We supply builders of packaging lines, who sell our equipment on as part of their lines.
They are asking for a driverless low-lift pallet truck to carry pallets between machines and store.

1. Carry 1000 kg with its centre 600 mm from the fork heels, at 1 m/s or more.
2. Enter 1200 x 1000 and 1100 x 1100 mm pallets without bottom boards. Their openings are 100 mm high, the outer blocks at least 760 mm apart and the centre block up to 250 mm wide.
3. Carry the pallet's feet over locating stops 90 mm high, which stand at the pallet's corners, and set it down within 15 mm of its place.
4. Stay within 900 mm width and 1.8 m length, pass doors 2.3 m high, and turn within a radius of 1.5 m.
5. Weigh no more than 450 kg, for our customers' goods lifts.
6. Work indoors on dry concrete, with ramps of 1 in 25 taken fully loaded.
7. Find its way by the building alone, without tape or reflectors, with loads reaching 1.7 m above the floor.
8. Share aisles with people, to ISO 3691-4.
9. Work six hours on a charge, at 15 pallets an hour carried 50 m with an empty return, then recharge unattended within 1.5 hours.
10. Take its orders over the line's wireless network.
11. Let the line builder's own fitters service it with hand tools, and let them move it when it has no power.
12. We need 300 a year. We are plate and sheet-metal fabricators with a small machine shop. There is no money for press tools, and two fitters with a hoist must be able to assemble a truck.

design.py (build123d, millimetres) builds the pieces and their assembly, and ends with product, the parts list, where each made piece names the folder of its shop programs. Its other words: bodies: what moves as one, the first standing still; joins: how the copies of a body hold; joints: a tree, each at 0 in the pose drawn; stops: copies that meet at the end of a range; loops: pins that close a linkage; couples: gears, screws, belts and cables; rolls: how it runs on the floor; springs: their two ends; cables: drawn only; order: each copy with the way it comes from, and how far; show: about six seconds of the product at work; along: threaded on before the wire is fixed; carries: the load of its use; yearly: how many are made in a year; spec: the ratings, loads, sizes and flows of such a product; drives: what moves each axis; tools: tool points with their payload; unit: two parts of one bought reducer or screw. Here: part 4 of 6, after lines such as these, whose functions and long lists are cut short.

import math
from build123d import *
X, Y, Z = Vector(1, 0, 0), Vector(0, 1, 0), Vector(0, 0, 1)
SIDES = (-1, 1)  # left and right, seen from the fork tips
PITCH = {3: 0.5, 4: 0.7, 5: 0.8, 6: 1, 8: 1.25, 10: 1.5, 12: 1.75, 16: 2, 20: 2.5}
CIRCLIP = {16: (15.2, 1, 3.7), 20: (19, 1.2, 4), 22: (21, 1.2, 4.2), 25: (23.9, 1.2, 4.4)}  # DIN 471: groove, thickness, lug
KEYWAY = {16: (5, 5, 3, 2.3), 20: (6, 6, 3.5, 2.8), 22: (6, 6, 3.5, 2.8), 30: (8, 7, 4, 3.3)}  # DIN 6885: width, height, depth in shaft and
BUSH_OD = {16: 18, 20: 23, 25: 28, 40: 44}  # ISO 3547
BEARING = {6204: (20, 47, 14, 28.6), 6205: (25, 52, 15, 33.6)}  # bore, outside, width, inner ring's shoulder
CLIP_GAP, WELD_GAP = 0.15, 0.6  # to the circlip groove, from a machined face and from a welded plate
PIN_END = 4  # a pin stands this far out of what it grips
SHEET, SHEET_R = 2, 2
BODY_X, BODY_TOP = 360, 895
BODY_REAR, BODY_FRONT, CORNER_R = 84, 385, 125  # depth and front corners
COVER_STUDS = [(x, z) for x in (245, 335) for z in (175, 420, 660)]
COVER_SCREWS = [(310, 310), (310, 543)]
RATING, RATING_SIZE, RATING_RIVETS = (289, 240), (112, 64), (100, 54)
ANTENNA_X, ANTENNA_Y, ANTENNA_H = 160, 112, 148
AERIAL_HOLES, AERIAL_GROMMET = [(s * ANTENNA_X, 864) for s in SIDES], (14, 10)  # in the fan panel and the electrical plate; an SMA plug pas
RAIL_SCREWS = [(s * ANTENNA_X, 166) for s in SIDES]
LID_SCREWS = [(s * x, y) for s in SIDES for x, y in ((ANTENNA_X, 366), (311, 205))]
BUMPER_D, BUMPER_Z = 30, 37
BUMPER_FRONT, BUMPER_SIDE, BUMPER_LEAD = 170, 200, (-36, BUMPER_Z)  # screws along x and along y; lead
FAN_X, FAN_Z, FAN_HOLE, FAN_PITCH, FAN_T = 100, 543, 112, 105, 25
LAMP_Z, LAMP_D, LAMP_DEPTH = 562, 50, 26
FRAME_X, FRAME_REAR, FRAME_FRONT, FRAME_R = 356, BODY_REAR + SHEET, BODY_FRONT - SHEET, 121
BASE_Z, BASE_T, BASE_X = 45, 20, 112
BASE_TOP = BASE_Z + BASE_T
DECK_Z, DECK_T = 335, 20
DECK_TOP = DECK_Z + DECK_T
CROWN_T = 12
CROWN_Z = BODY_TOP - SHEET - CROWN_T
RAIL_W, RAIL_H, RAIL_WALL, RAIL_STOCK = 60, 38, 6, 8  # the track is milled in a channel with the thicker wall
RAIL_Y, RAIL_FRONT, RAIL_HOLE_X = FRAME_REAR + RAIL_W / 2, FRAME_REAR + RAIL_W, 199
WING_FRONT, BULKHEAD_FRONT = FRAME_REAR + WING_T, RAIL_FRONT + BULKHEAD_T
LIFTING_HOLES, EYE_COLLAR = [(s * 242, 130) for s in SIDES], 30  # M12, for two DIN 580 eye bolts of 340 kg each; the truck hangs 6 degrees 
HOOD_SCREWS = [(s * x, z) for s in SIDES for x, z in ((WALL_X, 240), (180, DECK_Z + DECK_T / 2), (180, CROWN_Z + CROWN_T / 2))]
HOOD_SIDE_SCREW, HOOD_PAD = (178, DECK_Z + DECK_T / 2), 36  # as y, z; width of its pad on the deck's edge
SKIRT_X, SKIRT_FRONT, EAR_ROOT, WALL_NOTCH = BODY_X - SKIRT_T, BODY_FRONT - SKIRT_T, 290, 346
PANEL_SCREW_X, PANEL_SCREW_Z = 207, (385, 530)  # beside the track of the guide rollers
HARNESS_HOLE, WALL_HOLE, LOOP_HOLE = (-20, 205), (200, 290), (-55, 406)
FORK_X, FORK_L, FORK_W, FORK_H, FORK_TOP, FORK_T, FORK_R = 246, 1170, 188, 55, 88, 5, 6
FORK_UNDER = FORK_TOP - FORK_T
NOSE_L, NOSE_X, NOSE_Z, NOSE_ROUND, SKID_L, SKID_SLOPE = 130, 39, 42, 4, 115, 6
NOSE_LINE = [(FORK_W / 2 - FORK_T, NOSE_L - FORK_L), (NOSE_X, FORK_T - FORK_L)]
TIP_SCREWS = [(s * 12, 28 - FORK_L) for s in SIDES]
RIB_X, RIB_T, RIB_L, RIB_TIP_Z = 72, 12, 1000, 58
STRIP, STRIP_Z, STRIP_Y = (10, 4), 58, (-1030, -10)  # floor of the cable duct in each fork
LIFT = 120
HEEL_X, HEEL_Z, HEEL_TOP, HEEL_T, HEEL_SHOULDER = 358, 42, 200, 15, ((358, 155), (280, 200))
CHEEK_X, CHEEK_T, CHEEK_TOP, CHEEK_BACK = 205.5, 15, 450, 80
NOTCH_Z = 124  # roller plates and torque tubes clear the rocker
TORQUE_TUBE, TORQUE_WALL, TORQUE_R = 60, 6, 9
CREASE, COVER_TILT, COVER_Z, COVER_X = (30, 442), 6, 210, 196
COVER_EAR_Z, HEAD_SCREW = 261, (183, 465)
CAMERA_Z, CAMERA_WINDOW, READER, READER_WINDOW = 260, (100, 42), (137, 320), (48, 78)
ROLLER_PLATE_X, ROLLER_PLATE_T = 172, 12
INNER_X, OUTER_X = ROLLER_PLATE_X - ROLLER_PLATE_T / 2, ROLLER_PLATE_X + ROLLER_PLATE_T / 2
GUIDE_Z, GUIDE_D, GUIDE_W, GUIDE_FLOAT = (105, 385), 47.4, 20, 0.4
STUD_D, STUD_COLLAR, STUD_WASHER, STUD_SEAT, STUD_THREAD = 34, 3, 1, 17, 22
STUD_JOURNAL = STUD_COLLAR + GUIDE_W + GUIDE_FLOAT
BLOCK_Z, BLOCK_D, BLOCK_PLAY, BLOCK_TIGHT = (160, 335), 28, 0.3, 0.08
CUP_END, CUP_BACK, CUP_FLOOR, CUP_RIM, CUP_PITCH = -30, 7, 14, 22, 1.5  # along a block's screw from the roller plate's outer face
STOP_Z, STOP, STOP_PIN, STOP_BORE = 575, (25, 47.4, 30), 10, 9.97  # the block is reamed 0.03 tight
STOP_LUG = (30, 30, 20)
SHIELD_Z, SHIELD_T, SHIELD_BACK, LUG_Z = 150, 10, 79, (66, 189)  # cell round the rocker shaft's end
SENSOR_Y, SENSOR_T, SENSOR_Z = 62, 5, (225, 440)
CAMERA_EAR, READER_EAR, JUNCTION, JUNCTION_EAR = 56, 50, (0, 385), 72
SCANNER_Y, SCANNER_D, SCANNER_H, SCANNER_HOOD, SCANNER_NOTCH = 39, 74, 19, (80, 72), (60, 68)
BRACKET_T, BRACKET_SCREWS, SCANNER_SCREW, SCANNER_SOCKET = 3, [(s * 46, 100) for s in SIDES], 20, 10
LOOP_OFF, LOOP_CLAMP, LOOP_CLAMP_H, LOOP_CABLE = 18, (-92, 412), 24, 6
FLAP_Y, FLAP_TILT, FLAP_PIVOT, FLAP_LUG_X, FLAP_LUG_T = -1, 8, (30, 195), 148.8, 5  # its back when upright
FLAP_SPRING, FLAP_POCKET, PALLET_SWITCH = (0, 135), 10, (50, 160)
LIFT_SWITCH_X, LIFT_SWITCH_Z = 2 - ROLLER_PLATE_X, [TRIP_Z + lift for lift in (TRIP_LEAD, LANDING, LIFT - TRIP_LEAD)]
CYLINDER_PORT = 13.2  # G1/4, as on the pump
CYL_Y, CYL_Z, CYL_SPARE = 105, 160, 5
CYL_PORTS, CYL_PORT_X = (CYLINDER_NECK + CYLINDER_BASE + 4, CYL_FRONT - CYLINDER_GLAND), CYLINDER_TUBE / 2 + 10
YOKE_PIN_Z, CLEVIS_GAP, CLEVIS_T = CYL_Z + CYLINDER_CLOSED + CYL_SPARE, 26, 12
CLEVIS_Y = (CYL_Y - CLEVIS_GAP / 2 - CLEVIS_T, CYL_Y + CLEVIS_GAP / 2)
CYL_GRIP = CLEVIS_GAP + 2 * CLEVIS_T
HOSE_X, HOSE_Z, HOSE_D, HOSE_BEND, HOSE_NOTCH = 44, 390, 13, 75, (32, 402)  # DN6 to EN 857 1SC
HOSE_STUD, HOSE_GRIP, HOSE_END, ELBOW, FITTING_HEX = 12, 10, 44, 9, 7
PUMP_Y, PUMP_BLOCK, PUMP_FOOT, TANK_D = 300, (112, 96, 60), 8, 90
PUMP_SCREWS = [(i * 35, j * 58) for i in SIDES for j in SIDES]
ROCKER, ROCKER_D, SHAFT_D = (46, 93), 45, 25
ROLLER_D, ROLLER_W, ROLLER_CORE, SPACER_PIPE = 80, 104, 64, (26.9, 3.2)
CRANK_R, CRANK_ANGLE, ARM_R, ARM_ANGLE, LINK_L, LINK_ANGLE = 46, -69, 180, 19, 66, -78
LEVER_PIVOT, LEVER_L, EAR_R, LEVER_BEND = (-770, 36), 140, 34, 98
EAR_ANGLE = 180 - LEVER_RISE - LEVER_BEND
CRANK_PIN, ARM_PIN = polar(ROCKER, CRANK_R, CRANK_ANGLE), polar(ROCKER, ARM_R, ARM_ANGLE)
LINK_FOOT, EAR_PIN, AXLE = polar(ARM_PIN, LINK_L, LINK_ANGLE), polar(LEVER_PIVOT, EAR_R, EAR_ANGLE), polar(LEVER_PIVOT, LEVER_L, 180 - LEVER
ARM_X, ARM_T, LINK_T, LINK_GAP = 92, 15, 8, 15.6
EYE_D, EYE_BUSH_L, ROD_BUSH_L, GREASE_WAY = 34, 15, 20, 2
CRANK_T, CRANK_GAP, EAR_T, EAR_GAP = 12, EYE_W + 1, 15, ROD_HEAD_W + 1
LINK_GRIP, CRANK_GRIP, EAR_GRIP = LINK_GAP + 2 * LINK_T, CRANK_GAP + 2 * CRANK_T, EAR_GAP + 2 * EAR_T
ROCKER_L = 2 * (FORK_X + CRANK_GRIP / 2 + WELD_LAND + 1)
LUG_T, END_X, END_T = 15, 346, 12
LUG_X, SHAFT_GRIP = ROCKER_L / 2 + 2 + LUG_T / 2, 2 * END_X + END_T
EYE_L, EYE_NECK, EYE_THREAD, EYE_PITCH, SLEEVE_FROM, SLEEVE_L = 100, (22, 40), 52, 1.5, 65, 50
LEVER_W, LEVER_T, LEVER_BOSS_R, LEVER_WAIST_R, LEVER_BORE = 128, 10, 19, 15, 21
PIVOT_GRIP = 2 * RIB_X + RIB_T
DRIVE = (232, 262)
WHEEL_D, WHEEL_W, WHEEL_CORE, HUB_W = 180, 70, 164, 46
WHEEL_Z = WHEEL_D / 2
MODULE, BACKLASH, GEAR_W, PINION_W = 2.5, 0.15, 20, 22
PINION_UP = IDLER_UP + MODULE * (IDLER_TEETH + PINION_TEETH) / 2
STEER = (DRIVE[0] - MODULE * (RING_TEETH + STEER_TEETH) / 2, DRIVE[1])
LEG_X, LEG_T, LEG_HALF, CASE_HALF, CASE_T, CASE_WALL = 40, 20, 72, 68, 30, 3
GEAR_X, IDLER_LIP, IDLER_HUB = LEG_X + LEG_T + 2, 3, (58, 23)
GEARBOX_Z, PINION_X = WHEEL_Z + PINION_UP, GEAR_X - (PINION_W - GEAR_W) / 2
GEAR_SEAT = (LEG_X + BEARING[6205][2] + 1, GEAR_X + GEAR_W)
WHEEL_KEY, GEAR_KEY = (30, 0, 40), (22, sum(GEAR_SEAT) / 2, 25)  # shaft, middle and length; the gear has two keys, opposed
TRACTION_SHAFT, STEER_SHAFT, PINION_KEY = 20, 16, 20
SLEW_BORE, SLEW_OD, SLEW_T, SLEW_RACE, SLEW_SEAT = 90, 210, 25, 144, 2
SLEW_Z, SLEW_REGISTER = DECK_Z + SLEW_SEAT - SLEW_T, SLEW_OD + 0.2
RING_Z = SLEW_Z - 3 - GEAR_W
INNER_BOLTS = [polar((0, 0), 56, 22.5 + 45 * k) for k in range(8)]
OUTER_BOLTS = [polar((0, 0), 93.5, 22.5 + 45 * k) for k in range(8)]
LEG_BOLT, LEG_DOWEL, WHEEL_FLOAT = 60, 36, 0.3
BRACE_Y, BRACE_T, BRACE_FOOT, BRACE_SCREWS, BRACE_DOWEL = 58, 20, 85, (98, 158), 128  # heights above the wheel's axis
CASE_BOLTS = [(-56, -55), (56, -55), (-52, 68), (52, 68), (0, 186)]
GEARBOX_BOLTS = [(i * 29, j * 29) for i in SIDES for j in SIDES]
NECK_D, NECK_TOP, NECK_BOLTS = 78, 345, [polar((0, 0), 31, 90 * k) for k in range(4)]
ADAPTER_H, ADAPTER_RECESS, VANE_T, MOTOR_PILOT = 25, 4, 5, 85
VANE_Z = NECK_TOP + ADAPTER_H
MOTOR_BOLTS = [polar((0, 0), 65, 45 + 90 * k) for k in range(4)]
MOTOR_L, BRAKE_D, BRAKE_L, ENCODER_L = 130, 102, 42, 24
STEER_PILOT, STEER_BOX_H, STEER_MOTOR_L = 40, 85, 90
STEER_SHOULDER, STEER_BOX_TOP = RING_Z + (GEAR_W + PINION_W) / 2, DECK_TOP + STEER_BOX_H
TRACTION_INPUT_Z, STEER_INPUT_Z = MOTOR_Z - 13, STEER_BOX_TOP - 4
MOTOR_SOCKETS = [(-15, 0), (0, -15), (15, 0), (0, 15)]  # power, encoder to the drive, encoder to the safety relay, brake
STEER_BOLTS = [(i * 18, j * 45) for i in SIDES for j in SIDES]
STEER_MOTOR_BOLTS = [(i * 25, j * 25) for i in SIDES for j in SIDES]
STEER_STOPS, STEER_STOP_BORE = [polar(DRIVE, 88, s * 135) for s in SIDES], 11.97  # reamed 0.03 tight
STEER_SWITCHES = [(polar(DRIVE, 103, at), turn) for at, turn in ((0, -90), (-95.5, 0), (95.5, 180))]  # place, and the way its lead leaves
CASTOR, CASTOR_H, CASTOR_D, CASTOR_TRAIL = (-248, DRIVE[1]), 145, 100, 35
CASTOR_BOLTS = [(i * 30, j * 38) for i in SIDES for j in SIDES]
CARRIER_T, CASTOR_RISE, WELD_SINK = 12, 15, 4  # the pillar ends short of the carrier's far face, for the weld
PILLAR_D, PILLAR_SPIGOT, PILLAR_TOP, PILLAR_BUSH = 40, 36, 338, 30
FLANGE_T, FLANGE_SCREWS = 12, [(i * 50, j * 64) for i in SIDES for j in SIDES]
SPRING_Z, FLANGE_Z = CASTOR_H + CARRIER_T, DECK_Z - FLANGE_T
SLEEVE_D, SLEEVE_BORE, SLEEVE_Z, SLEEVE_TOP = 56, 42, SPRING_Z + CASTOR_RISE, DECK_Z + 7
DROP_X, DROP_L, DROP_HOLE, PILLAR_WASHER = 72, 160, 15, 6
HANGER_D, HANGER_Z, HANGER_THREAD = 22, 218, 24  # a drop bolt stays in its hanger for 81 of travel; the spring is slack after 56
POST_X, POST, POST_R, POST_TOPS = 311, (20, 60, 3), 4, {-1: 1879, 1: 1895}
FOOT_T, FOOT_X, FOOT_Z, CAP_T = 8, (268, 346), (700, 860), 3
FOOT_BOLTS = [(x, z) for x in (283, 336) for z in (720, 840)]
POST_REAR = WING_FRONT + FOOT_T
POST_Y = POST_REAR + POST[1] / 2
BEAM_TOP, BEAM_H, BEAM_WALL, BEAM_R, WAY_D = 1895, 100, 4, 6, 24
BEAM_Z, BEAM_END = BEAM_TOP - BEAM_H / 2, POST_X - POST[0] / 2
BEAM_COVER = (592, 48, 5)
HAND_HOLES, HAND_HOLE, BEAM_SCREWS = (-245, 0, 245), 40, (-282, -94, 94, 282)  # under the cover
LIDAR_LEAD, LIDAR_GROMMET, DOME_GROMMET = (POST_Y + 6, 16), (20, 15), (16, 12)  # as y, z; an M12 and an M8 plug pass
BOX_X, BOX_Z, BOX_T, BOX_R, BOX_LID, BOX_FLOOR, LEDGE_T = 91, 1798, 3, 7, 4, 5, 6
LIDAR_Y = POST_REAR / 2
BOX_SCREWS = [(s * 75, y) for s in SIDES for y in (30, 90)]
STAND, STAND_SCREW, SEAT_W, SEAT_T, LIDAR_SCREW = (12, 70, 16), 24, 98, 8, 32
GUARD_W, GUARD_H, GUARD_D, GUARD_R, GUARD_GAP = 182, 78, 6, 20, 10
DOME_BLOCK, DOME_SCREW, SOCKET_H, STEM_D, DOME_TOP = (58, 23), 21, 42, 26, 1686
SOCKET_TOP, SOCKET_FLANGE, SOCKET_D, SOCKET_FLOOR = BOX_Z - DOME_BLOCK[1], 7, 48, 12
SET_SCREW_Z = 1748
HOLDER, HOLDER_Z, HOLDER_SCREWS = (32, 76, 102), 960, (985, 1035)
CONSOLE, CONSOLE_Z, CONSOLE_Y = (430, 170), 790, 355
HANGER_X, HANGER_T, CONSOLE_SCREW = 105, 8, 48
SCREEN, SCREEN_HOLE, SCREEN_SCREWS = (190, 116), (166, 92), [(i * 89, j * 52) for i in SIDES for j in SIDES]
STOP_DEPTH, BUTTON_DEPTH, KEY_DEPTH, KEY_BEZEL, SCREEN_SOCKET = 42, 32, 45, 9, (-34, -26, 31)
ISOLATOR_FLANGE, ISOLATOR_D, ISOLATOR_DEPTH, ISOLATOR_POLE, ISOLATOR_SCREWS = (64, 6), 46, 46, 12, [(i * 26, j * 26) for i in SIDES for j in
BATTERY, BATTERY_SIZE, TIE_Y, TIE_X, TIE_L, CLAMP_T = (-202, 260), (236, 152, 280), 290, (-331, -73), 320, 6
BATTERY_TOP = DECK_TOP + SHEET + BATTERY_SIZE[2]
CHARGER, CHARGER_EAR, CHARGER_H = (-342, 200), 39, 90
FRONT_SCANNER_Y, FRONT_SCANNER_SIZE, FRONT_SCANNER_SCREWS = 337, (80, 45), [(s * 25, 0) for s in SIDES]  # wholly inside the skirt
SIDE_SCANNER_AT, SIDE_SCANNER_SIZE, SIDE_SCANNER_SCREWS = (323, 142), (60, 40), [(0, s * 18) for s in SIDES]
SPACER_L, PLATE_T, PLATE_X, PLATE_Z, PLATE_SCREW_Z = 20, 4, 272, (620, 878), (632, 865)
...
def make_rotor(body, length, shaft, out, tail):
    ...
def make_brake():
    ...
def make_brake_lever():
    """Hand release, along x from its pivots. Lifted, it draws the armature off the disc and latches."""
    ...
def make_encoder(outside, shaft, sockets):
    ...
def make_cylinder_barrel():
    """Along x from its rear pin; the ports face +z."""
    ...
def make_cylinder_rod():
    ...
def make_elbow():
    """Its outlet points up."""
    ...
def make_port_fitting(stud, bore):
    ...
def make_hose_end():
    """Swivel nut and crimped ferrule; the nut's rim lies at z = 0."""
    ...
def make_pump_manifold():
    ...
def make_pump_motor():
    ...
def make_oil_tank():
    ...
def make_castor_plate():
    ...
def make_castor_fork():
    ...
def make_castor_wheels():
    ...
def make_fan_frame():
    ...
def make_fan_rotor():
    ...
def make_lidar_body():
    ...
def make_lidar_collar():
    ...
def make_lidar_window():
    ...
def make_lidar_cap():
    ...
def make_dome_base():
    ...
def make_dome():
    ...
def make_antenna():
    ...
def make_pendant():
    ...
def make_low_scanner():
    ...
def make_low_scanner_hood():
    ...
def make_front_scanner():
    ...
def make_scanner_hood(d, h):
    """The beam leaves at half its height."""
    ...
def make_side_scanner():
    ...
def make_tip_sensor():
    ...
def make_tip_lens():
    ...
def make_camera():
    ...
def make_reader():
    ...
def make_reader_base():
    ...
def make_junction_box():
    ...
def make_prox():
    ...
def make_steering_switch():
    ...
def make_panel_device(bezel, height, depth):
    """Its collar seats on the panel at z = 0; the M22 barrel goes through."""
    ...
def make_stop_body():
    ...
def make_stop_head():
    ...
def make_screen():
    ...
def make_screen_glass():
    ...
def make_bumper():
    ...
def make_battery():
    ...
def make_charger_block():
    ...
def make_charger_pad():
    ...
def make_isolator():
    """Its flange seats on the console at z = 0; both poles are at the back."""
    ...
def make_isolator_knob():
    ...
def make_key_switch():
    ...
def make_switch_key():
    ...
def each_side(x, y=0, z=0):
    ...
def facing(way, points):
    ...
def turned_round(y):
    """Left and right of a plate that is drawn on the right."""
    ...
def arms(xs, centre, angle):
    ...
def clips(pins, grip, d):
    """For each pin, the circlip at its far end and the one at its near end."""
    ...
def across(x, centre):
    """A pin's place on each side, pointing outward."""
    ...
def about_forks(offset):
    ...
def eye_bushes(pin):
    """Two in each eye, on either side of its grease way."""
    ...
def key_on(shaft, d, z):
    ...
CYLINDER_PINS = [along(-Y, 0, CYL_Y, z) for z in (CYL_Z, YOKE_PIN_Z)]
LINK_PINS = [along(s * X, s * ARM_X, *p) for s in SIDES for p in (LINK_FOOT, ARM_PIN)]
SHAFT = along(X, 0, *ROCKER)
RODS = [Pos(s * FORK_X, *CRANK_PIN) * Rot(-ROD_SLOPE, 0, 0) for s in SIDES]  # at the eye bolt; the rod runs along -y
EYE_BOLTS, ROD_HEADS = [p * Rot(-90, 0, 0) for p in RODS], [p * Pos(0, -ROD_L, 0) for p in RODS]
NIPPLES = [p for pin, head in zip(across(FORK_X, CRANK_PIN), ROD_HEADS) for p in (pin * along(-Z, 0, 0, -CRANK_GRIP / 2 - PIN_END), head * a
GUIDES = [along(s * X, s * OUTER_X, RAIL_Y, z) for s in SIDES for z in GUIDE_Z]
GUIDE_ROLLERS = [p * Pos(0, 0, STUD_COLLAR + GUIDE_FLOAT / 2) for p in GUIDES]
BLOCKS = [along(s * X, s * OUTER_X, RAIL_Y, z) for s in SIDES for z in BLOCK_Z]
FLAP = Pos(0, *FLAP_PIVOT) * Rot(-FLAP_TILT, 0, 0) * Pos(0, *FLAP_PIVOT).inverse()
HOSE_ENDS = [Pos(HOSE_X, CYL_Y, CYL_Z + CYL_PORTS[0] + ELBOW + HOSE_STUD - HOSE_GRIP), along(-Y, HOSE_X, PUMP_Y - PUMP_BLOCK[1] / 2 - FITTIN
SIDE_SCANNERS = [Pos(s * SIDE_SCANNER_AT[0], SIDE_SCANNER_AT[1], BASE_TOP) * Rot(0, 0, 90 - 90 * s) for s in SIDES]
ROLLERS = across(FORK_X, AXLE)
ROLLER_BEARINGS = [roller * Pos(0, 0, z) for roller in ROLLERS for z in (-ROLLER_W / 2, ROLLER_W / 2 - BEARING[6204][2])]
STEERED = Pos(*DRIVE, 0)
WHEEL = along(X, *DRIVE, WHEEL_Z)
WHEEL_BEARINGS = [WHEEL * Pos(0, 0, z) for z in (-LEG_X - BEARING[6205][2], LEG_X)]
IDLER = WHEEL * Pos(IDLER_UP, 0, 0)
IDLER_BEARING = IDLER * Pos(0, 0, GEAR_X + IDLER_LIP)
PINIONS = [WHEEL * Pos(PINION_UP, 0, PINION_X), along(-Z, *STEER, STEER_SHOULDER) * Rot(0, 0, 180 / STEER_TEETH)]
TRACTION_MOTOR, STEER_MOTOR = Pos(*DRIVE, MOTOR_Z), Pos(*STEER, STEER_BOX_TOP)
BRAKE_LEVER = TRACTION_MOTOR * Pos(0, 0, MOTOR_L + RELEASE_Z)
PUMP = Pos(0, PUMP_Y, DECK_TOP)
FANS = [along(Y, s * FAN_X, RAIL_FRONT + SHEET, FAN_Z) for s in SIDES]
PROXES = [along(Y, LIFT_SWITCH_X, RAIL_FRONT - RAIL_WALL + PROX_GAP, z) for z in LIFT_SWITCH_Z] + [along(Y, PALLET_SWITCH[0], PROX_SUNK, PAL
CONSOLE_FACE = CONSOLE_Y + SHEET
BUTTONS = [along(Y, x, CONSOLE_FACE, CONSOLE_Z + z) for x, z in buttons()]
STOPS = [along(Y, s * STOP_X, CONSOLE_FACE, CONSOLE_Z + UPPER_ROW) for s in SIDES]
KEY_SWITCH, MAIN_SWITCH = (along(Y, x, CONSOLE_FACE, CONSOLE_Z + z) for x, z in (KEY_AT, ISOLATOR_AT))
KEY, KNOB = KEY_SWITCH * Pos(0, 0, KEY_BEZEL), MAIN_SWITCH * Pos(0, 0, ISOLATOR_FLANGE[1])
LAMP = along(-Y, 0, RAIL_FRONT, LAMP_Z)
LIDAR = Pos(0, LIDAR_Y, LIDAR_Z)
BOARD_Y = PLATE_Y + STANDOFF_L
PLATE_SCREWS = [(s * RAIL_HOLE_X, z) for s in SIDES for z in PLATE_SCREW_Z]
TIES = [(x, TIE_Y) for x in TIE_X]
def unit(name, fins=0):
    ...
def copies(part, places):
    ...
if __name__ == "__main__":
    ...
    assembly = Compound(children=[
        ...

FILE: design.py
        *copies(make_lift_stop(), each_side(RAIL_HOLE_X, RAIL_Y, STOP_Z)),  # Lift stop
        *copies(make_dowel(STOP_PIN, RAIL_W), facing(Y, [(s * RAIL_HOLE_X, FRAME_REAR, STOP_Z) for s in SIDES])),  # Stop dowel

        make_heel_plate(),  # Heel plate-1
        *copies(make_fork(), each_side(FORK_X)),  # Fork
        *copies(make_fork_rib(), [Pos(x, 0, 0) for x in about_forks(RIB_X)]),  # Fork rib
        *copies(make_cable_strip(), each_side(FORK_X - RIB_X - (RIB_T + STRIP[0]) / 2, 0, STRIP_Z)),  # Cable strip
        *copies(make_nose_top(), each_side(FORK_X, 0, FORK_UNDER)),  # Nose top
        *copies(make_nose_strap(), each_side(FORK_X)),  # Nose strap
        *copies(make_nose_skid(), [p * Rot(-SKID_SLOPE, 0, 0) for p in each_side(FORK_X, NOSE_LINE[1][1] + 0.55, NOSE_Z + FORK_T)]),  # Nose skid
        *copies(make_roller_plate(), each_side(ROLLER_PLATE_X)),  # Roller plate
        *copies(make_stop_lug(), each_side(OUTER_X + STOP_LUG[0] / 2, RAIL_Y, STOP_Z - STOP[2] / 2 - LIFT)),  # Stop lug
        *copies(make_torque_tube(), each_side((OUTER_X + LUG_X - LUG_T / 2) / 2, HEEL_T + TORQUE_TUBE / 2, NOTCH_Z + TORQUE_TUBE / 2)),  # Torque tube
        *copies(make_cheek(), each_side(CHEEK_X)),  # Cheek
        *copies(make_shaft_lug(), each_side(LUG_X)),  # Shaft lug
        *copies(make_end_plate(), each_side(END_X)),  # End plate
        *copies(make_rocker_guard(), [Pos(s * (LUG_X + LUG_T / 2 + END_X - END_T / 2) / 2, 0, z) for s in SIDES for z in (LUG_Z[0], SHIELD_Z - SHIELD_T)]),  # Rocker guard
        *copies(make_yoke(), [Pos(0, y, YOKE_PIN_Z) for y in CLEVIS_Y]),  # Yoke
        Pos(0, CREASE[0], 0) * make_head_plate(),  # Head plate-1
        Pos(0, SENSOR_Y, 0) * make_sensor_plate(),  # Sensor plate-1
        *copies(make_guide_stud(), GUIDES),  # Guide stud
        *copies(make_ring(20, 28, STUD_WASHER), [p * Pos(0, 0, STUD_JOURNAL) for p in GUIDES]),  # Guide washer
        *copies(make_circlip(20), [p * Pos(0, 0, STUD_JOURNAL + STUD_WASHER + CLIP_GAP) for p in GUIDES]),  # Guide clip
        *copies(make_guide_roller(), GUIDE_ROLLERS),  # Guide roller
        *copies(make_bush(20, GUIDE_W), GUIDE_ROLLERS),  # Guide bush
        *copies(make_nut(16, 24, 14.8, 4.8), [along(-s * X, s * INNER_X, RAIL_Y, z) for s in SIDES for z in GUIDE_Z]),  # Guide nut
        *copies(make_side_block(), BLOCKS),  # Side block
        *copies(make_block_screw(), BLOCKS),  # Block screw
        *copies(make_nut(20, 30, 10), [along(-s * X, s * INNER_X, RAIL_Y, z) for s in SIDES for z in BLOCK_Z]),  # Block nut
        make_carriage_cover(),  # Carriage cover-1
        *copies(make_button_screw(5, 12), facing(COVER_FACE.z_dir, [on_cover(s * CHEEK_X, COVER_EAR_Z, SHEET) for s in SIDES])),  # Cover screw
        *copies(make_button_screw(5, 10), facing(-Y, [(s * HEAD_SCREW[0], CREASE[0] - SHEET, HEAD_SCREW[1]) for s in SIDES])),  # Head screw
        FLAP * make_pallet_flap(),  # Pallet flap-1
        *copies(make_flap_lug(), each_side(FLAP_LUG_X)),  # Flap lug
        *copies(make_shoulder_screw(), [along(-s * X, s * INNER_X, *FLAP_PIVOT) for s in SIDES]),  # Flap screw
        along(Y, FLAP_SPRING[0], FLAP_SEAT, FLAP_SPRING[1]) * make_flap_spring(),  # Flap spring-1
        *copies(make_tip_sensor(), each_side(FORK_X, 0, FORK_UNDER)),  # Tip sensor
        *copies(make_tip_lens(), each_side(FORK_X, 0, FORK_UNDER)),  # Tip lens
        *copies(make_flat_screw(4, 12), [Pos(s * FORK_X + x, y, FORK_TOP) for s in SIDES for x, y in TIP_SCREWS]),  # Tip screw
        Pos(0, SENSOR_Y, CAMERA_Z) * make_camera(),  # Depth camera-1
        Pos(READER[0], SENSOR_Y, READER[1]) * make_reader(),  # Code reader-1
        Pos(READER[0], SENSOR_Y, READER[1]) * make_reader_base(),  # Reader base-1
        Pos(JUNCTION[0], SENSOR_Y, JUNCTION[1]) * make_junction_box(),  # Junction box-1
        *copies(make_button_screw(4, 8), facing(-Y, at_y(sensor_screws(), SENSOR_Y - 3))),  # Sensor screw
        Pos(LOOP_CLAMP[0], SENSOR_Y, LOOP_CLAMP[1]) * make_loop_clamp(),  # Loop clamp-1
        along(-Y, LOOP_CLAMP[0], SENSOR_Y - LOOP_CLAMP_H, LOOP_CLAMP[1]) * make_cap_screw(4, 30),  # Clamp screw-1
        *copies(make_prox(), PROXES),  # Proximity switch
        *copies(make_nut(12, 18, 6), facing(Y, [(LIFT_SWITCH_X, BULKHEAD_FRONT, z) for z in LIFT_SWITCH_Z] + at_y([PALLET_SWITCH], HEEL_T))),  # Switch nut

        along(X, 0, CYL_Y, CYL_Z) * make_cylinder_barrel(),  # Cylinder barrel-1
        along(X, 0, CYL_Y, CYL_Z + CYL_SPARE) * make_cylinder_rod(),  # Cylinder rod-1
        Pos(CYL_PORT_X, CYL_Y, CYL_Z + CYL_PORTS[0]) * make_elbow(),  # Oil elbow-1
        along(X, CYL_PORT_X, CYL_Y, CYL_Z + CYL_PORTS[1]) * make_port_fitting(5, 3),  # Breather-1
        *copies(make_cylinder_pin(), CYLINDER_PINS),  # Cylinder pin
        *copies(make_circlip(20), clips(CYLINDER_PINS, CYL_GRIP, 20)),  # Cylinder clip
        PUMP * make_pump_manifold(),  # Pump manifold-1
        PUMP * Pos(0, 0, PUMP_BLOCK[2]) * make_pump_motor(),  # Pump motor-1
        PUMP * make_oil_tank(),  # Oil tank-1
        *copies(make_cap_screw(8, 25), [PUMP * Pos(x, y, PUMP_FOOT) for x, y in PUMP_SCREWS]),  # Pump screw
        along(-Y, HOSE_X, PUMP_Y - PUMP_BLOCK[1] / 2, HOSE_Z) * make_port_fitting(HOSE_STUD, 5),  # Oil fitting-1
        *copies(make_hose_end(), HOSE_ENDS),  # Hose end

        SHAFT * make_rocker_shaft(),  # Rocker shaft-1
        *copies(make_circlip(SHAFT_D), clips([SHAFT], SHAFT_GRIP, SHAFT_D)),  # Shaft clip
        SHAFT * Pos(0, 0, SHAFT_GRIP / 2 + PIN_END) * make_shaft_cap(),  # Shaft cap-1
        SHAFT * make_rocker_tube(),  # Rocker tube-1
        *copies(make_flanged_bush(SHAFT_D), across(ROCKER_L / 2, ROCKER)),  # Rocker bush
        *copies(make_rocker_arm(), arms((-ARM_X, ARM_X), ROCKER, ARM_ANGLE)),  # Rocker arm
        *copies(make_crank(), arms(about_forks((CRANK_GAP + CRANK_T) / 2), ROCKER, CRANK_ANGLE)),  # Crank
        *copies(make_link(), arms([s * (ARM_X + t * (LINK_GAP + LINK_T) / 2) for s in SIDES for t in SIDES], ARM_PIN, LINK_ANGLE)),  # Link
        *copies(make_link_pin(), LINK_PINS),  # Link pin
        *copies(make_circlip(20), clips(LINK_PINS, LINK_GRIP, 20)),  # Link clip
        *copies(make_bush(20, ARM_T), across(ARM_X - ARM_T / 2, LINK_FOOT)),  # Lug bush
        *copies(make_bush(20, ARM_T), across(ARM_X - ARM_T / 2, ARM_PIN)),  # Arm bush
        *copies(make_crank_pin(), across(FORK_X, CRANK_PIN)),  # Crank pin
        *copies(make_circlip(20), clips(across(FORK_X, CRANK_PIN), CRANK_GRIP, 20)),  # Crank clip
        *copies(make_eye_bolt(), EYE_BOLTS),  # Eye bolt
        *copies(make_bush(20, EYE_BUSH_L), eye_bushes(CRANK_PIN)),  # Eye bush
        *copies(make_nut(20, 30, 10), [p * along(Y, 0, -SLEEVE_FROM, 0) for p in RODS]),  # Jam nut
        *copies(make_rod_sleeve(), [p * along(-Y, 0, -SLEEVE_FROM, 0) for p in RODS]),  # Rod sleeve
        *copies(make_push_rod(), ROD_HEADS),  # Push rod
        *copies(make_rod_head(), ROD_HEADS),  # Rod head
        *copies(make_bush(20, ROD_BUSH_L), eye_bushes(EAR_PIN)),  # Rod bush
        *copies(make_grease_nipple_nipple(), NIPPLES),  # Grease nipple
        *copies(make_ear_pin(), across(FORK_X, EAR_PIN)),  # Ear pin
        *copies(make_circlip(20), clips(across(FORK_X, EAR_PIN), EAR_GRIP, 20)),  # Ear clip
        *copies(make_roller_lever(), arms((-FORK_X, FORK_X), LEVER_PIVOT, EAR_ANGLE - 90)),  # Roller lever
        *copies(make_flanged_bush(20), [along(t * X, s * FORK_X + t * LEVER_W / 2, *LEVER_PIVOT) for s in SIDES for t in SIDES]),  # Lever bush
        *copies(make_pivot_pin(), across(FORK_X, LEVER_PIVOT)),  # Pivot pin
        *copies(make_circlip(20), clips(across(FORK_X, LEVER_PIVOT), PIVOT_GRIP, 20)),  # Pivot clip
        *copies(make_roller_axle(), ROLLERS),  # Roller axle
        *copies(make_circlip(20), clips(ROLLERS, LEVER_W, 20)),  # Axle clip
        *copies(make_roller_hub(), ROLLERS),  # Roller hub
        *copies(make_roller_tread(), ROLLERS),  # Roller tread
        *copies(make_roller_spacer(), ROLLERS),  # Roller spacer
        *copies(make_inner_ring(6204), ROLLER_BEARINGS),  # Roller inner ring
        *copies(make_outer_ring(6204), ROLLER_BEARINGS),  # Roller outer ring
        *copies(make_ring(20, 28, 2), [p * Pos(0, 0, z) for p in ROLLERS for z in (-ROLLER_W / 2 - 2, ROLLER_W / 2)]),  # Roller shim

        STEERED * Pos(0, 0, SLEW_Z) * make_slew_outer(),  # Slewing outer ring-1
        STEERED * Pos(0, 0, SLEW_Z) * make_slew_inner(),  # Slewing inner ring-1
        *copies(make_cap_screw(8, 35), [STEERED * Pos(*p, DECK_TOP) for p in OUTER_BOLTS]),  # Outer ring screw

        *copies(make_cap_screw(8, 35), [STEERED * Pos(*p, SLEW_Z + SLEW_T - 8.5) for p in INNER_BOLTS]),  # Inner ring screw
        STEERED * Pos(0, 0, RING_Z) * make_ring_gear(),  # Ring gear-1
        STEERED * Pos(LEG_X, 0, WHEEL_Z) * make_gear_leg(),  # Gear leg-1
        STEERED * Pos(-LEG_X, 0, WHEEL_Z) * Rot(0, 0, 180) * make_plain_leg(),  # Plain leg-1
        *copies(make_cap_screw(10, 25), [STEERED * Pos(*p, RING_Z + GEAR_W - 10.5) for p in leg_spots(LEG_BOLT)]),  # Gear leg screw
        *copies(make_leg_brace(), [STEERED * Pos(0, s * BRACE_Y, WHEEL_Z) for s in SIDES]),  # Leg brace
        *copies(make_cap_screw(10, 30), [STEERED * along(s * X, s * (LEG_X + LEG_T - 10.5), y, WHEEL_Z + up) for s in SIDES for y, up in brace_screws()]),  # Brace screw
        *copies(make_cap_screw(10, 30), [STEERED * Pos(0, s * BRACE_Y, SLEW_Z - 10.5) for s in SIDES]),  # Brace top screw
        *copies(make_dowel(8, 20), [STEERED * along(t * X, t * (LEG_X - 11), s * BRACE_Y, WHEEL_Z + BRACE_DOWEL) for s in SIDES for t in SIDES]),  # Brace dowel
        *copies(make_dowel(8, 20), [STEERED * Pos(*p, RING_Z - 11) for p in leg_spots(LEG_DOWEL)]),  # Leg dowel
        WHEEL * make_wheel_axle(),  # Wheel axle-1
        WHEEL * make_wheel_hub(),  # Wheel hub-1
        WHEEL * make_wheel_tyre(),  # Wheel tyre-1
        key_on(WHEEL, *WHEEL_KEY[:2]) * make_key(*WHEEL_KEY[::2]),  # Wheel key-1
        along(-X, DRIVE[0] - HUB_W / 2, DRIVE[1], WHEEL_Z) * make_axle_spacer(),  # Axle spacer-1
        *copies(make_inner_ring(6205), WHEEL_BEARINGS),  # Wheel inner ring
        *copies(make_outer_ring(6205), WHEEL_BEARINGS),  # Wheel outer ring
        WHEEL * Pos(0, 0, GEAR_X) * make_wheel_gear(),  # Wheel gear-1
        *copies(make_key(*GEAR_KEY[::2]), [key_on(WHEEL * Rot(0, 0, turn), *GEAR_KEY[:2]) for turn in (0, 180)]),  # Gear key
        WHEEL * Pos(0, 0, GEAR_SEAT[1] + CLIP_GAP) * make_circlip(22),  # Gear clip-1
        IDLER * Pos(0, 0, LEG_X + LEG_T) * make_idler_pin(),  # Idler pin-1
        IDLER * Pos(0, 0, LEG_X - CLIP_GAP - CIRCLIP[16][1]) * make_circlip(16),  # Idler pin clip-1
        IDLER * Pos(0, 0, GEAR_X) * make_idler_gear(),  # Idler gear-1
        IDLER_BEARING * make_inner_ring(6204),  # Idler inner ring-1
        IDLER_BEARING * make_outer_ring(6204),  # Idler outer ring-1
        IDLER_BEARING * Pos(0, 0, BEARING[6204][2]) * make_bore_clip(),  # Idler ring clip-1
        IDLER_BEARING * Pos(0, 0, BEARING[6204][2] + CLIP_GAP) * make_circlip(20),  # Idler clip-1
        PINIONS[0] * make_traction_pinion(),  # Traction pinion-1
        PINIONS[1] * make_steering_pinion(),  # Steering pinion-1
        key_on(PINIONS[0], TRACTION_SHAFT, PINION_W / 2) * make_key(TRACTION_SHAFT, PINION_KEY),  # Traction key-1
        key_on(PINIONS[1], STEER_SHAFT, PINION_W / 2) * make_key(STEER_SHAFT, PINION_KEY),  # Steering key-1
        PINIONS[0] * Pos(0, 0, PINION_W + CLIP_GAP) * make_circlip(TRACTION_SHAFT),  # Traction clip-1
        PINIONS[1] * Pos(0, 0, PINION_W + CLIP_GAP) * make_circlip(STEER_SHAFT),  # Steering clip-1
        WHEEL * Pos(0, 0, LEG_X + LEG_T) * make_gear_case(),  # Gear case-1
        *copies(make_cap_screw(5, 35), [WHEEL * Pos(up, y, LEG_X + LEG_T + CASE_T - 5.5) for y, up in CASE_BOLTS]),  # Case screw
        STEERED * Pos(0, 0, GEARBOX_Z) * make_traction_gearbox(),  # Traction gearbox-1
        PINIONS[0] * make_gearbox_output(TRACTION_SHAFT, PINION_X + 19.5),  # Traction output-1
        Pos(*DRIVE, TRACTION_INPUT_Z) * make_gearbox_input(30, TRACTION_INPUT_Z - NECK_TOP + 45.5, TRACTION_INPUT_Z - GEARBOX_Z - 12.5, 19, 32.1),  # Traction input-1
        *copies(make_cap_screw(6, 25), [WHEEL * Pos(PINION_UP + up, y, LEG_X + LEG_T - 6.5) for y, up in GEARBOX_BOLTS]),  # Gearbox screw
        Pos(*DRIVE, NECK_TOP) * make_motor_adapter(),  # Motor adapter-1
        *copies(make_cap_screw(6, 25), [STEERED * Pos(*p, VANE_Z - ADAPTER_RECESS - 6.5) for p in NECK_BOLTS]),  # Adapter screw
        Pos(*DRIVE, VANE_Z) * make_steering_vane(),  # Steering vane-1
        TRACTION_MOTOR * make_stator(110, 110, MOTOR_L, (MOTOR_PILOT, 8), 19, MOTOR_BOLTS, 8),  # Traction stator-1
        TRACTION_MOTOR * make_rotor(110, MOTOR_L, 19, 45, BRAKE_L + 10),  # Traction rotor-1
        TRACTION_MOTOR * Pos(0, 0, MOTOR_L) * make_brake(),  # Traction brake-1
        BRAKE_LEVER * make_brake_lever(),  # Brake lever-1
        TRACTION_MOTOR * Pos(0, 0, MOTOR_L + BRAKE_L) * make_encoder(62, 19, MOTOR_SOCKETS),  # Traction encoder-1
        *copies(make_cap_screw(8, 35), [TRACTION_MOTOR * Pos(*p, 10) for p in MOTOR_BOLTS]),  # Motor screw
        Pos(*STEER, DECK_TOP) * make_steering_gearbox(),  # Steering gearbox-1
        PINIONS[1] * make_gearbox_output(STEER_SHAFT, STEER_BOX_H),  # Steering output-1
        Pos(*STEER, STEER_INPUT_Z) * make_gearbox_input(24, 31.5, STEER_INPUT_Z - STEER_SHOULDER - STEER_BOX_H - 0.5, 14, 26.1),  # Steering input-1
        *copies(make_cap_screw(6, 25), [Pos(*p, DECK_TOP + 10) for p in shifted(STEER_BOLTS, STEER)]),  # Steering gearbox screw
        STEER_MOTOR * make_stator(62, 58, STEER_MOTOR_L, (50, 3), 14, STEER_MOTOR_BOLTS, 5),  # Steering stator-1
        STEER_MOTOR * make_rotor(58, STEER_MOTOR_L, 14, 30, 10),  # Steering rotor-1
        STEER_MOTOR * Pos(0, 0, STEER_MOTOR_L) * make_encoder(54, 14, MOTOR_SOCKETS[:3]),  # Steering encoder-1
        *copies(make_cap_screw(5, 20), [STEER_MOTOR * Pos(*p, 10) for p in STEER_MOTOR_BOLTS]),  # Steering motor screw
        *copies(make_dowel(12, 40), [Pos(*p, DECK_Z + SLEW_SEAT) for p in STEER_STOPS]),  # Steering stop
        *copies(make_steering_switch(), [Pos(*at, DECK_TOP) * Rot(0, 0, turn) for at, turn in STEER_SWITCHES]),  # Steering switch
        *copies(make_cap_screw(4, 12), [Pos(*p, DECK_TOP + 4) for p in switch_screws()]),  # Steering switch screw

        Pos(*CASTOR, CASTOR_H) * make_castor_carrier(),  # Castor carrier-1
        Pos(*CASTOR, FLANGE_Z) * make_castor_flange(),  # Castor flange-1
        *copies(make_cap_screw(10, 30), facing(-Z, at_z(shifted(FLANGE_SCREWS, CASTOR), FLANGE_Z))),  # Flange screw
        Pos(*CASTOR, 0) * make_castor_sleeve(),  # Castor sleeve-1
        *copies(make_bush(PILLAR_D, PILLAR_BUSH), [Pos(*CASTOR, z) for z in (SLEEVE_Z, DECK_Z - PILLAR_BUSH)]),  # Castor bush
        Pos(*CASTOR, SPRING_Z) * make_castor_pillar(),  # Castor pillar-1
        *copies(make_bolt_hanger(), [Pos(*p, HANGER_Z) for p in drop_bolts()]),  # Bolt hanger
        *copies(make_hex_bolt(12, DROP_L, 18, 7.5), facing(-Z, at_z(drop_bolts(), CASTOR_H - PILLAR_WASHER))),  # Drop bolt
        *copies(make_nut(12, 18, 10.8), facing(-Z, at_z(drop_bolts(), HANGER_Z))),  # Rod nut
        Pos(*CASTOR, SPRING_Z) * make_castor_spring(),  # Castor spring-1
        *copies(make_ring(13, 30, PILLAR_WASHER), facing(-Z, at_z(drop_bolts(), CASTOR_H))),  # Pillar washer
        Pos(*CASTOR, CASTOR_H) * make_castor_plate(),  # Castor plate-1
        Pos(*CASTOR, CASTOR_H) * make_castor_fork(),  # Castor fork-1
        along(X, CASTOR[0], CASTOR[1] - CASTOR_TRAIL, CASTOR_D / 2) * make_castor_wheels(),  # Castor wheels-1
        *copies(make_cap_screw(8, 20), [Pos(*p, CASTOR_H + CARRIER_T) for p in shifted(CASTOR_BOLTS, CASTOR)]),  # Castor screw

        make_left_cover(),  # Left cover-1
        make_right_cover(),  # Right cover-1
        *copies(make_weld_stud(), facing(Y, [(s * x, FRAME_REAR, z) for s in SIDES for x, z in COVER_STUDS])),  # Cover stud
        *copies(make_nut(5, 8, 5, flange=11.8), facing(Y, [(s * x, WING_FRONT, z) for s in SIDES for x, z in COVER_STUDS])),  # Cover nut
        *copies(make_button_screw(4, 10), facing(-Y, at_y(COVER_SCREWS, BODY_REAR))),  # Side cover screw
        Pos(RATING[0], BODY_REAR, RATING[1]) * make_rating_plate(),  # Rating plate-1
        *copies(make_rivet(), facing(-Y, at_y(rating_rivets(), BODY_REAR - 1))),  # Plate rivet
        make_hood(),  # Hood-1
        *copies(make_button_screw(5, 12), facing(Y, at_y(HOOD_SCREWS, BODY_FRONT))),  # Hood screw
        *copies(make_button_screw(5, 10), across(BODY_X, HOOD_SIDE_SCREW)),  # Hood side screw
        make_skirt(),  # Skirt-1
        *copies(make_flat_screw(6, 16), skirt_screws()),  # Skirt screw
        Pos(0, 0, BUMPER_Z) * make_bumper(),  # Bumper-1
        *copies(make_button_screw(5, 16), [p for s in SIDES for p in (along(-s * X, s * SKIRT_X, BUMPER_SIDE, BUMPER_Z), along(-Y, s * BUMPER_FRONT, SKIRT_FRONT, BUMPER_Z))]),  # Bumper screw
        Pos(0, 0, BODY_TOP - SHEET) * make_lid(),  # Lid-1
        *copies(make_set_screw(12, CROWN_T), [Pos(*p, CROWN_Z + CROWN_T) for p in LIFTING_HOLES]),  # Lifting plug
        make_top_rail(),  # Top rail-1
        *copies(make_button_screw(5, 10), [Pos(*p, BODY_TOP) for p in RAIL_SCREWS + LID_SCREWS]),  # Lid screw
        *copies(make_antenna(), each_side(ANTENNA_X, ANTENNA_Y, BODY_TOP)),  # Antenna
        *copies(make_nut(6.35, 10, 2.5), facing(-Z, [(s * ANTENNA_X, ANTENNA_Y, BODY_TOP - SHEET) for s in SIDES])),  # Antenna nut
        Pos(0, RAIL_FRONT, 0) * make_fan_panel(),  # Fan panel-1
        *copies(make_button_screw(5, 8), facing(Y, [(s * PANEL_SCREW_X, RAIL_FRONT + SHEET, z) for s in SIDES for z in PANEL_SCREW_Z])),  # Panel screw
        *copies(make_grommet(*AERIAL_GROMMET, SHEET), facing(Y, at_y(AERIAL_HOLES, RAIL_FRONT))),  # Aerial grommet
        Pos(LOOP_HOLE[0], RAIL_FRONT + SHEET, LOOP_HOLE[1]) * make_loop_gland(),  # Loop gland-1
        along(-Y, LOOP_HOLE[0], RAIL_FRONT, LOOP_HOLE[1]) * make_nut(25, 32, 6),  # Gland nut-1
        *copies(make_fan_frame(), FANS),  # Fan frame
        *copies(make_fan_rotor(), FANS),  # Fan rotor
        *copies(make_button_screw(4, 35), facing(-Y, at_y(fan_screws(), RAIL_FRONT))),  # Fan screw
        *copies(make_nut(4, 7, 3.2, 1.8), facing(Y, at_y(fan_screws(), RAIL_FRONT + SHEET + FAN_T))),  # Fan nut
        LAMP * make_panel_device(LAMP_D, 7, LAMP_DEPTH),  # Reversing lamp-1
        Pos(0, CONSOLE_Y, CONSOLE_Z) * make_console(),  # Console-1
        *copies(make_button_screw(5, 10), facing(Y, [(i * HANGER_X, CONSOLE_FACE, CONSOLE_Z + j * CONSOLE_SCREW) for i in SIDES for j in SIDES])),  # Console screw
        Pos(0, CONSOLE_FACE, CONSOLE_Z) * make_screen(),  # Touch screen-1
        Pos(0, CONSOLE_FACE, CONSOLE_Z) * make_screen_glass(),  # Screen glass-1
        *copies(make_button_screw(4, 10), facing(Y, at_y(shifted(SCREEN_SCREWS, (0, CONSOLE_Z)), CONSOLE_FACE + 5))),  # Screen screw
        *copies(make_clinch_nut(), facing(-Y, at_y(shifted(SCREEN_SCREWS, (0, CONSOLE_Z)), CONSOLE_Y))),  # Screen nut
        BUTTONS[0] * make_panel_device(29, 6, BUTTON_DEPTH),  # Start button-1
        BUTTONS[1] * make_panel_device(29, 14, BUTTON_DEPTH),  # Signal lamp-1
        BUTTONS[2] * make_panel_device(32, 10, BUTTON_DEPTH),  # Voice sounder-1
        *copies(make_stop_body(), STOPS),  # Stop button
        *copies(make_stop_head(), STOPS),  # Stop head
        KEY_SWITCH * make_key_switch(),  # Key switch-1
        KEY * make_switch_key(),  # Switch key-1
        *copies(make_nut(22, 27, 6), [p * Pos(0, 0, -SHEET - 6) for p in (LAMP, *BUTTONS, *STOPS, KEY_SWITCH)]),  # Panel nut
        MAIN_SWITCH * make_isolator(),  # Isolator-1
        KNOB * make_isolator_knob(),  # Isolator knob-1
        *copies(make_button_screw(4, 12), [KNOB * Pos(*p, 0) for p in ISOLATOR_SCREWS]),  # Isolator screw
        *copies(make_clinch_nut(), facing(-Y, at_y(shifted(isolator_screws(), (0, CONSOLE_Z)), CONSOLE_Y))),  # Isolator nut

        Pos(*BATTERY, DECK_TOP) * make_battery_tray(),  # Battery tray-1
        Pos(*BATTERY, DECK_TOP + SHEET) * make_battery(),  # Battery-1
        Pos(sum(TIE_X) / 2, TIE_Y, BATTERY_TOP) * make_battery_clamp(),  # Battery clamp-1
        *copies(make_threaded_rod(8, TIE_L), [Pos(*p, DECK_Z + 2 + TIE_L) for p in TIES]),  # Tie rod
        *copies(make_nut(8, 13, 6.8), [Pos(*p, DECK_TOP + SHEET) for p in TIES]),  # Tray nut
        *copies(make_nut(8, 13, 6.8, 2.4), [Pos(*p, BATTERY_TOP + CLAMP_T) for p in TIES]),  # Tie nut
        Pos(*CHARGER, DECK_TOP) * make_charger_block(),  # Charging block-1
        Pos(*CHARGER, DECK_TOP + 65) * make_charger_pad(),  # Plus pad-1
        Pos(*CHARGER, DECK_TOP + 31) * make_charger_pad(),  # Minus pad-1
        *copies(make_cap_screw(6, 20), [Pos(*p, DECK_TOP + 6) for p in charger_screws()]),  # Charging block screw
        Pos(0, FRONT_SCANNER_Y, BASE_TOP) * make_front_scanner(),  # Front scanner-1
        Pos(0, FRONT_SCANNER_Y, BASE_TOP + FRONT_SCANNER_SIZE[1]) * make_scanner_hood(60, 50),  # Front scanner hood-1
        *copies(make_cap_screw(6, 30), facing(-Z, at_z(front_scanner_screws(), BASE_Z))),  # Front scanner screw
        *copies(make_side_scanner(), SIDE_SCANNERS),  # Side scanner
        *copies(make_scanner_hood(50, 46), [p * Pos(0, 0, SIDE_SCANNER_SIZE[1]) for p in SIDE_SCANNERS]),  # Side scanner hood
        *copies(make_cap_screw(5, 30), facing(-Z, at_z(side_scanner_screws(), BASE_Z))),  # Side scanner screw
        Pos(0, 0, BASE_TOP) * make_scanner_bracket(),  # Scanner bracket-1
        *copies(make_cap_screw(5, 12), [Pos(*p, BASE_TOP + BRACKET_T) for p in BRACKET_SCREWS]),  # Bracket screw
        Pos(0, SCANNER_Y, BASE_TOP) * make_low_scanner(),  # Low scanner-1
        Pos(0, SCANNER_Y, BASE_TOP) * make_low_scanner_hood(),  # Low scanner hood-1
        *copies(make_flat_screw(4, 12), each_side(SCANNER_SCREW, SCANNER_Y, BASE_TOP + BRACKET_T)),  # Low scanner screw
        Pos(0, PLATE_Y, 0) * make_electrical_plate(),  # Electrical plate-1
        *copies(make_grommet(*AERIAL_GROMMET, PLATE_T), facing(Y, at_y(AERIAL_HOLES, PLATE_Y))),  # Plate grommet
        *copies(make_plate_standoff(), facing(Y, at_y(PLATE_SCREWS, PLATE_Y - SPACER_L))),  # Plate standoff
        *copies(make_cap_screw(6, 12), facing(Y, at_y(PLATE_SCREWS, PLATE_FACE))),  # Plate screw
        unit("Precharge unit"),  # Precharge unit-1
        unit("Main fuse"),  # Main fuse-1
        unit("Contactor"),  # Contactor-1
        unit("Bus block"),  # Bus block-1
        unit("Steering drive", 5),  # Steering drive-1
        unit("Traction drive", 6),  # Traction drive-1
        unit("Converter", 4),  # Converter-1
        unit("Controller", 5),  # Controller-1
        unit("Ethernet switch"),  # Ethernet switch-1
        unit("Radio"),  # Radio-1
        unit("Safety relay"),  # Safety relay-1
        *copies(make_button_screw(4, 8), facing(Y, at_y(unit_screws(), PLATE_FACE + 3))),  # Unit screw
        Plane((BOARD[0], BOARD_Y, BOARD[1]), x_dir=-X, z_dir=Y).location * make_io_board(),  # IO board-1
        *copies(make_ring(3, 4.2, STANDOFF_L), facing(Y, at_y(shifted(BOARD_HOLES, BOARD), PLATE_Y))),  # Board standoff
        *copies(make_button_screw(3, 6), facing(Y, at_y(shifted(BOARD_HOLES, BOARD), BOARD_Y + BOARD_T))),  # Board screw

        Pos(-POST_X, POST_Y, 0) * make_left_post(),  # Left post-1
        Pos(POST_X, POST_Y, 0) * make_right_post(),  # Right post-1
        *copies(make_post_cap(), [Pos(s * POST_X, POST_Y, POST_TOPS[s] - CAP_T) for s in SIDES]),  # Post cap
        *copies(make_post_foot(), turned_round(WING_FRONT + FOOT_T / 2)),  # Post foot
        *copies(make_cap_screw(8, 20), facing(Y, [(s * x, POST_REAR, z) for s in SIDES for x, z in FOOT_BOLTS])),  # Foot screw
        Pos(0, POST_Y, BEAM_Z) * make_beam(),  # Beam-1
        Pos(-BEAM_END, POST_Y, BEAM_Z) * make_beam_cap(),  # Beam cap-1
        Pos(0, POST_Y, BEAM_TOP - BEAM_H - BEAM_COVER[2]) * make_beam_cover(),  # Beam cover-1
        *copies(make_flat_screw(4, 10), facing(-Z, [(x, POST_Y, BEAM_TOP - BEAM_H - BEAM_COVER[2]) for x in BEAM_SCREWS])),  # Beam screw
        Pos(0, LIDAR_LEAD[0], BEAM_TOP - BEAM_WALL) * make_grommet(*LIDAR_GROMMET, BEAM_WALL),  # Beam grommet-1
        Pos(0, 0, BOX_Z) * make_box_wall(),  # Box wall-1
        Pos(0, 0, BOX_Z) * make_box_floor(),  # Box floor-1
        Pos(0, LIDAR_Y, BOX_Z) * make_grommet(*DOME_GROMMET, BOX_FLOOR),  # Box grommet-1
        *copies(make_box_ledge(), each_side(BOX_SCREWS[-1][0], 0, BEAM_TOP - BOX_LID - LEDGE_T)),  # Box ledge
        Pos(0, 0, BEAM_TOP - BOX_LID) * make_box_lid(),  # Box lid-1
        *copies(make_flat_screw(4, 10), [Pos(*p, BEAM_TOP) for p in BOX_SCREWS]),  # Box screw
        Pos(0, POST_REAR + 14, BEAM_TOP + GUARD_D / 2) * make_lidar_guard(),  # Lidar guard-1
        Pos(0, LIDAR_Y, BEAM_TOP) * make_lidar_stand(),  # Lidar stand-1
        LIDAR * Pos(0, 0, -SEAT_T) * make_lidar_seat(),  # Lidar seat-1
        *copies(make_cap_screw(5, 25), facing(-Z, [(0, LIDAR_Y + s * STAND_SCREW, BEAM_TOP - BOX_LID) for s in SIDES])),  # Stand screw
        *copies(make_flat_screw(5, 16), [LIDAR * along(-Z, *p, -SEAT_T) for p in lidar_screws()]),  # Lidar screw
        LIDAR * make_lidar_body(),  # Lidar body-1
        LIDAR * make_lidar_collar(),  # Lidar collar-1
        LIDAR * make_lidar_window(),  # Lidar window-1
        LIDAR * make_lidar_cap(),  # Lidar cap-1
        Pos(0, LIDAR_Y, SOCKET_TOP) * make_dome_block(),  # Dome block-1
        Pos(0, LIDAR_Y, SOCKET_TOP) * make_dome_socket(),  # Dome socket-1
        *copies(make_button_screw(5, 35), facing(-Z, at_z(shifted(dome_screws(), (0, LIDAR_Y)), SOCKET_TOP - SOCKET_FLANGE))),  # Dome screw
        Pos(0, LIDAR_Y, DOME_TOP) * make_dome_stem(),  # Dome stem-1
        along(Y, 0, LIDAR_Y + 23.5, SET_SCREW_Z) * make_set_screw(6, 12),  # Stem screw-1
        Pos(0, LIDAR_Y, DOME_TOP) * make_dome_base(),  # Dome sensor-1
        Pos(0, LIDAR_Y, DOME_TOP) * make_dome(),  # Dome-1
        Pos(POST_X + POST[0] / 2, POST_Y, HOLDER_Z) * make_pendant_holder(),  # Pendant holder-1
        *copies(make_flat_screw(3, 8), facing(X, [(POST_X + POST[0] / 2 + 4, POST_Y + 14, z) for z in HOLDER_SCREWS])),  # Holder screw
        Pos(POST_X + POST[0] / 2, POST_Y, HOLDER_Z + 3) * make_pendant(),  # Pendant-1
    ])


# ---------------------------------------------------------------- parts list

GREY, MINT, PALE, BLACK, ZINC, ANODISED = "#555555 paint", "#8af1df paint", "#e3dfda paint", "black plastic", "zinc steel", "#1c1c1c anodised"
S235, S355, DC01, CRMO, SHAFTING, ALU = "mild steel S235", "structural steel S355", "steel DC01", "alloy steel 42CrMo4", "hardened shaft steel", "aluminium 6061-T6"
CAST = "cast steel"


def pair(body):
    return [f"left {body}", f"right {body}"]


def made(material, finish, **more):
    return {"material": material, "finish": finish, **more}


def standard(name, finish=None):
    return {"bought": name, **({"finish": finish} if finish else {})}


def bought(name, material, finish, grams, threads=(), **more):
    return {"bought": name, "material": material, "finish": finish, "grams": grams, **({"threads": list(threads)} if threads else {}), **more}

def thread(d, way, points, length, male=False, pitch=None):
    return [{"male": male, "d": d, "pitch": pitch or PITCH[d], "from": list(p), "to": list(Vector(*p) + way * length)} for p in points]


def circlip(d):
    floor, t, _ = CIRCLIP[d]
    return bought(f"shaft circlip DIN 471 {d} x {t:g}, groove {floor:g} x {t + 0.1:.1f}", "spring steel", "blackened spring steel", round(d / 14, 1), flexible=True)


def bush(d, length):
    return bought(f"wrapped composite bush {d} x {BUSH_OD[d]} x {length}", "mild steel strip with sintered bronze and PTFE lining", "tin-plated steel", round(d * length / 27))


def greased_bush(d, length):
    return bought(f"wrapped composite bush {d} x {BUSH_OD[d]} x {length} with grease pockets", "mild steel strip with sintered bronze and acetal lining", "tin-plated steel", round(d * length / 29))


def flanged_bush(d):
    return bought(f"flanged composite bush {d} x {BUSH_OD[d]} x 21.5, flange {d + 10}", "mild steel strip with sintered bronze and PTFE lining", "tin-plated steel", d)


def key(d, length):
    width, height, _, _ = KEYWAY[d]
    return bought(f"parallel key DIN6885 A {width} x {height} x {length}, steel C45", "steel C45", "bright steel", round(width * height * length * 0.0074, 1))


def grommet(hole, bore, t):
    return bought(f"rubber grommet, {hole} x {bore}, {t} mm panel", "rubber", "black rubber", round(hole ** 2 / 140, 1), flexible=True)


def panel_device(name, finish, grams):
    return bought(name, "brass", finish, grams, thread(22, -Z, [(0, 0, 0)], 16, True, 1.5))


def port(way, points, length, male=False):
    return thread(CYLINDER_PORT, way, points, length, male, 1.337)


ORIGIN = [(0, 0, 0)]
CYLINDER = "hydraulic cylinder 40/25 x 150, eye ends for 20 mm pins, 180 bar"
POWER_PACK = "hydraulic power pack, motor 48 V 0.8 kW, pump 45 ml/s at 12 MPa, starter with mirror contact, 24 V lowering solenoid with manual override and pressure-compensated flow control 45 ml/s"
SLEWING = "sealed crossed roller slewing bearing 90 x 210 x 25, static 76.8 kN"
TRACTION_BOX = "right-angle planetary gearbox 8:1, size 80, 60 N m"
STEERING_BOX = "planetary gearbox 40:1, size 60, 40 N m"
TRACTION_SERVO = "servo motor 48 V 1.5 kW, 4.8 N m at 3000 rpm, with 24 V spring-applied brake 8 N m, latching hand release with contact, and two-channel safety encoder, PL d"
STEERING_SERVO = "servo motor 48 V 200 W, 0.64 N m at 3000 rpm, with two-channel absolute safety encoder, PL d"
TWIN_CASTOR = "twin-wheel swivel castor 100 x 34 polyurethane, height 145, 400 kg"
FAN = "axial fan 120 x 120 x 25, 24 V 4 W, 135 m3/h"
NAVIGATION = "navigation lidar 360 degrees, 24 V 10 W, Ethernet"
DOME = "dome 3D lidar for raised obstacles, 24 V 7 W, Ethernet"
SAFETY_SCANNER = "safety laser scanner 24 V {} W, field to 3 m, two safety outputs, switched fields"
LOW_SCANNER, SIDE_SCANNER, FRONT_SCANNER = f"flat {SAFETY_SCANNER.format(4)}", f"compact {SAFETY_SCANNER.format(4)}", SAFETY_SCANNER.format(5)
IDLER_ROLLERS = "cylindrical roller bearing NUP 204, 20 x 47 x 14, static 22 kN"
TIP_SENSOR, CODE_READER = "safety distance sensor with fan beam, 24 V 1 W, field to 1 m, two safety outputs", "code reader 24 V 4 W, Ethernet"
STOP_BUTTON = "one-piece mushroom emergency stop, 22 mm, latching, two NC contacts, 24 V"
TOUCH_SCREEN, CHARGING = "touch screen 7 inch, 24 V 6 W", "charging contact connector, two poles, 60 V 60 A"
ISOLATOR, KEY_LOCK = "panel battery isolator switch 48 V 100 A with detent, lockable", "key switch 22 mm, off and on with detent, 60 V 2 A"
GUIDE_BODIES = [f"guide roller {k}" for k in range(1, 5)]
PROX_BODIES = ["chassis"] * len(LIFT_SWITCH_Z) + ["carriage"]

# Screws in tapped metal, and plain metal nuts, take medium thread-locker. Roller shims are chosen to fill the cast lever.
# The ball bearings are the sealed kind, 2RS, listed under their plain numbers
# The treads are thermoplastic polyurethane, moulded into the grooves of phosphated and primed hubs; the drive wheel's hub is knurled too
# name: copies, the body that carries them (a list shares them out evenly), what it is
PARTS = {
    "Base plate": (1, "chassis", made(S235, GREY)), "Skid": (2, "chassis", made(S235, GREY)), "Skirt lug": (2, "chassis", made(S235, GREY)),
    "Left rail": (1, "chassis", made(S355, GREY)), "Right rail": (1, "chassis", made(S355, GREY)),
    "Wing": (2, "chassis", made(S235, GREY)), "Bulkhead": (1, "chassis", made(S235, GREY)), "Wall": (2, "chassis", made(S235, GREY)),
    "Deck": (1, "chassis", made(S235, GREY, threads=thread(8, Z, at_z(TIES, 0), DECK_T))), "Drive lug": (3, "chassis", made(S235, GREY)),
    "Drive plate": (1, "chassis", made(S235, GREY)), "Drive plate dowel": (2, "chassis", standard("ISO2338 10x30")), "Drive plate screw": (6, "chassis", standard("ISO4762 M12x40")),
    "Crown": (1, "chassis", made(S235, GREY)), "Console hanger": (2, "chassis", made(S235, GREY)),
    "Cylinder foot": (2, "chassis", made(S235, GREY)), "Link lug": (2, "chassis", made(S235, GREY)),
    "Lift stop": (2, "chassis", made(S235, ZINC)), "Stop dowel": (2, "chassis", standard("ISO2338 10x60", "blackened steel")),

    "Heel plate": (1, "carriage", made(S355, GREY)), "Fork": (2, "carriage", made(S235, GREY)), "Fork rib": (4, "carriage", made(S355, GREY)),
    "Nose top": (2, "carriage", made(S235, GREY)), "Nose strap": (2, "carriage", made(S235, GREY)), "Nose skid": (2, "carriage", made(S235, GREY)),
    "Roller plate": (2, "carriage", made(S355, GREY, threads=thread(20, X, [(-ROLLER_PLATE_T / 2, RAIL_Y, z) for z in BLOCK_Z], ROLLER_PLATE_T, pitch=CUP_PITCH))),
    "Cheek": (2, "carriage", made(S355, GREY)), "Shaft lug": (2, "carriage", made(S355, GREY)), "Torque tube": (2, "carriage", made(S355, GREY)), "Stop lug": (2, "carriage", made(S355, GREY)),
    "End plate": (2, "carriage", made(S355, GREY)), "Yoke": (2, "carriage", made(S355, GREY)), "Head plate": (1, "carriage", made(S355, GREY)),
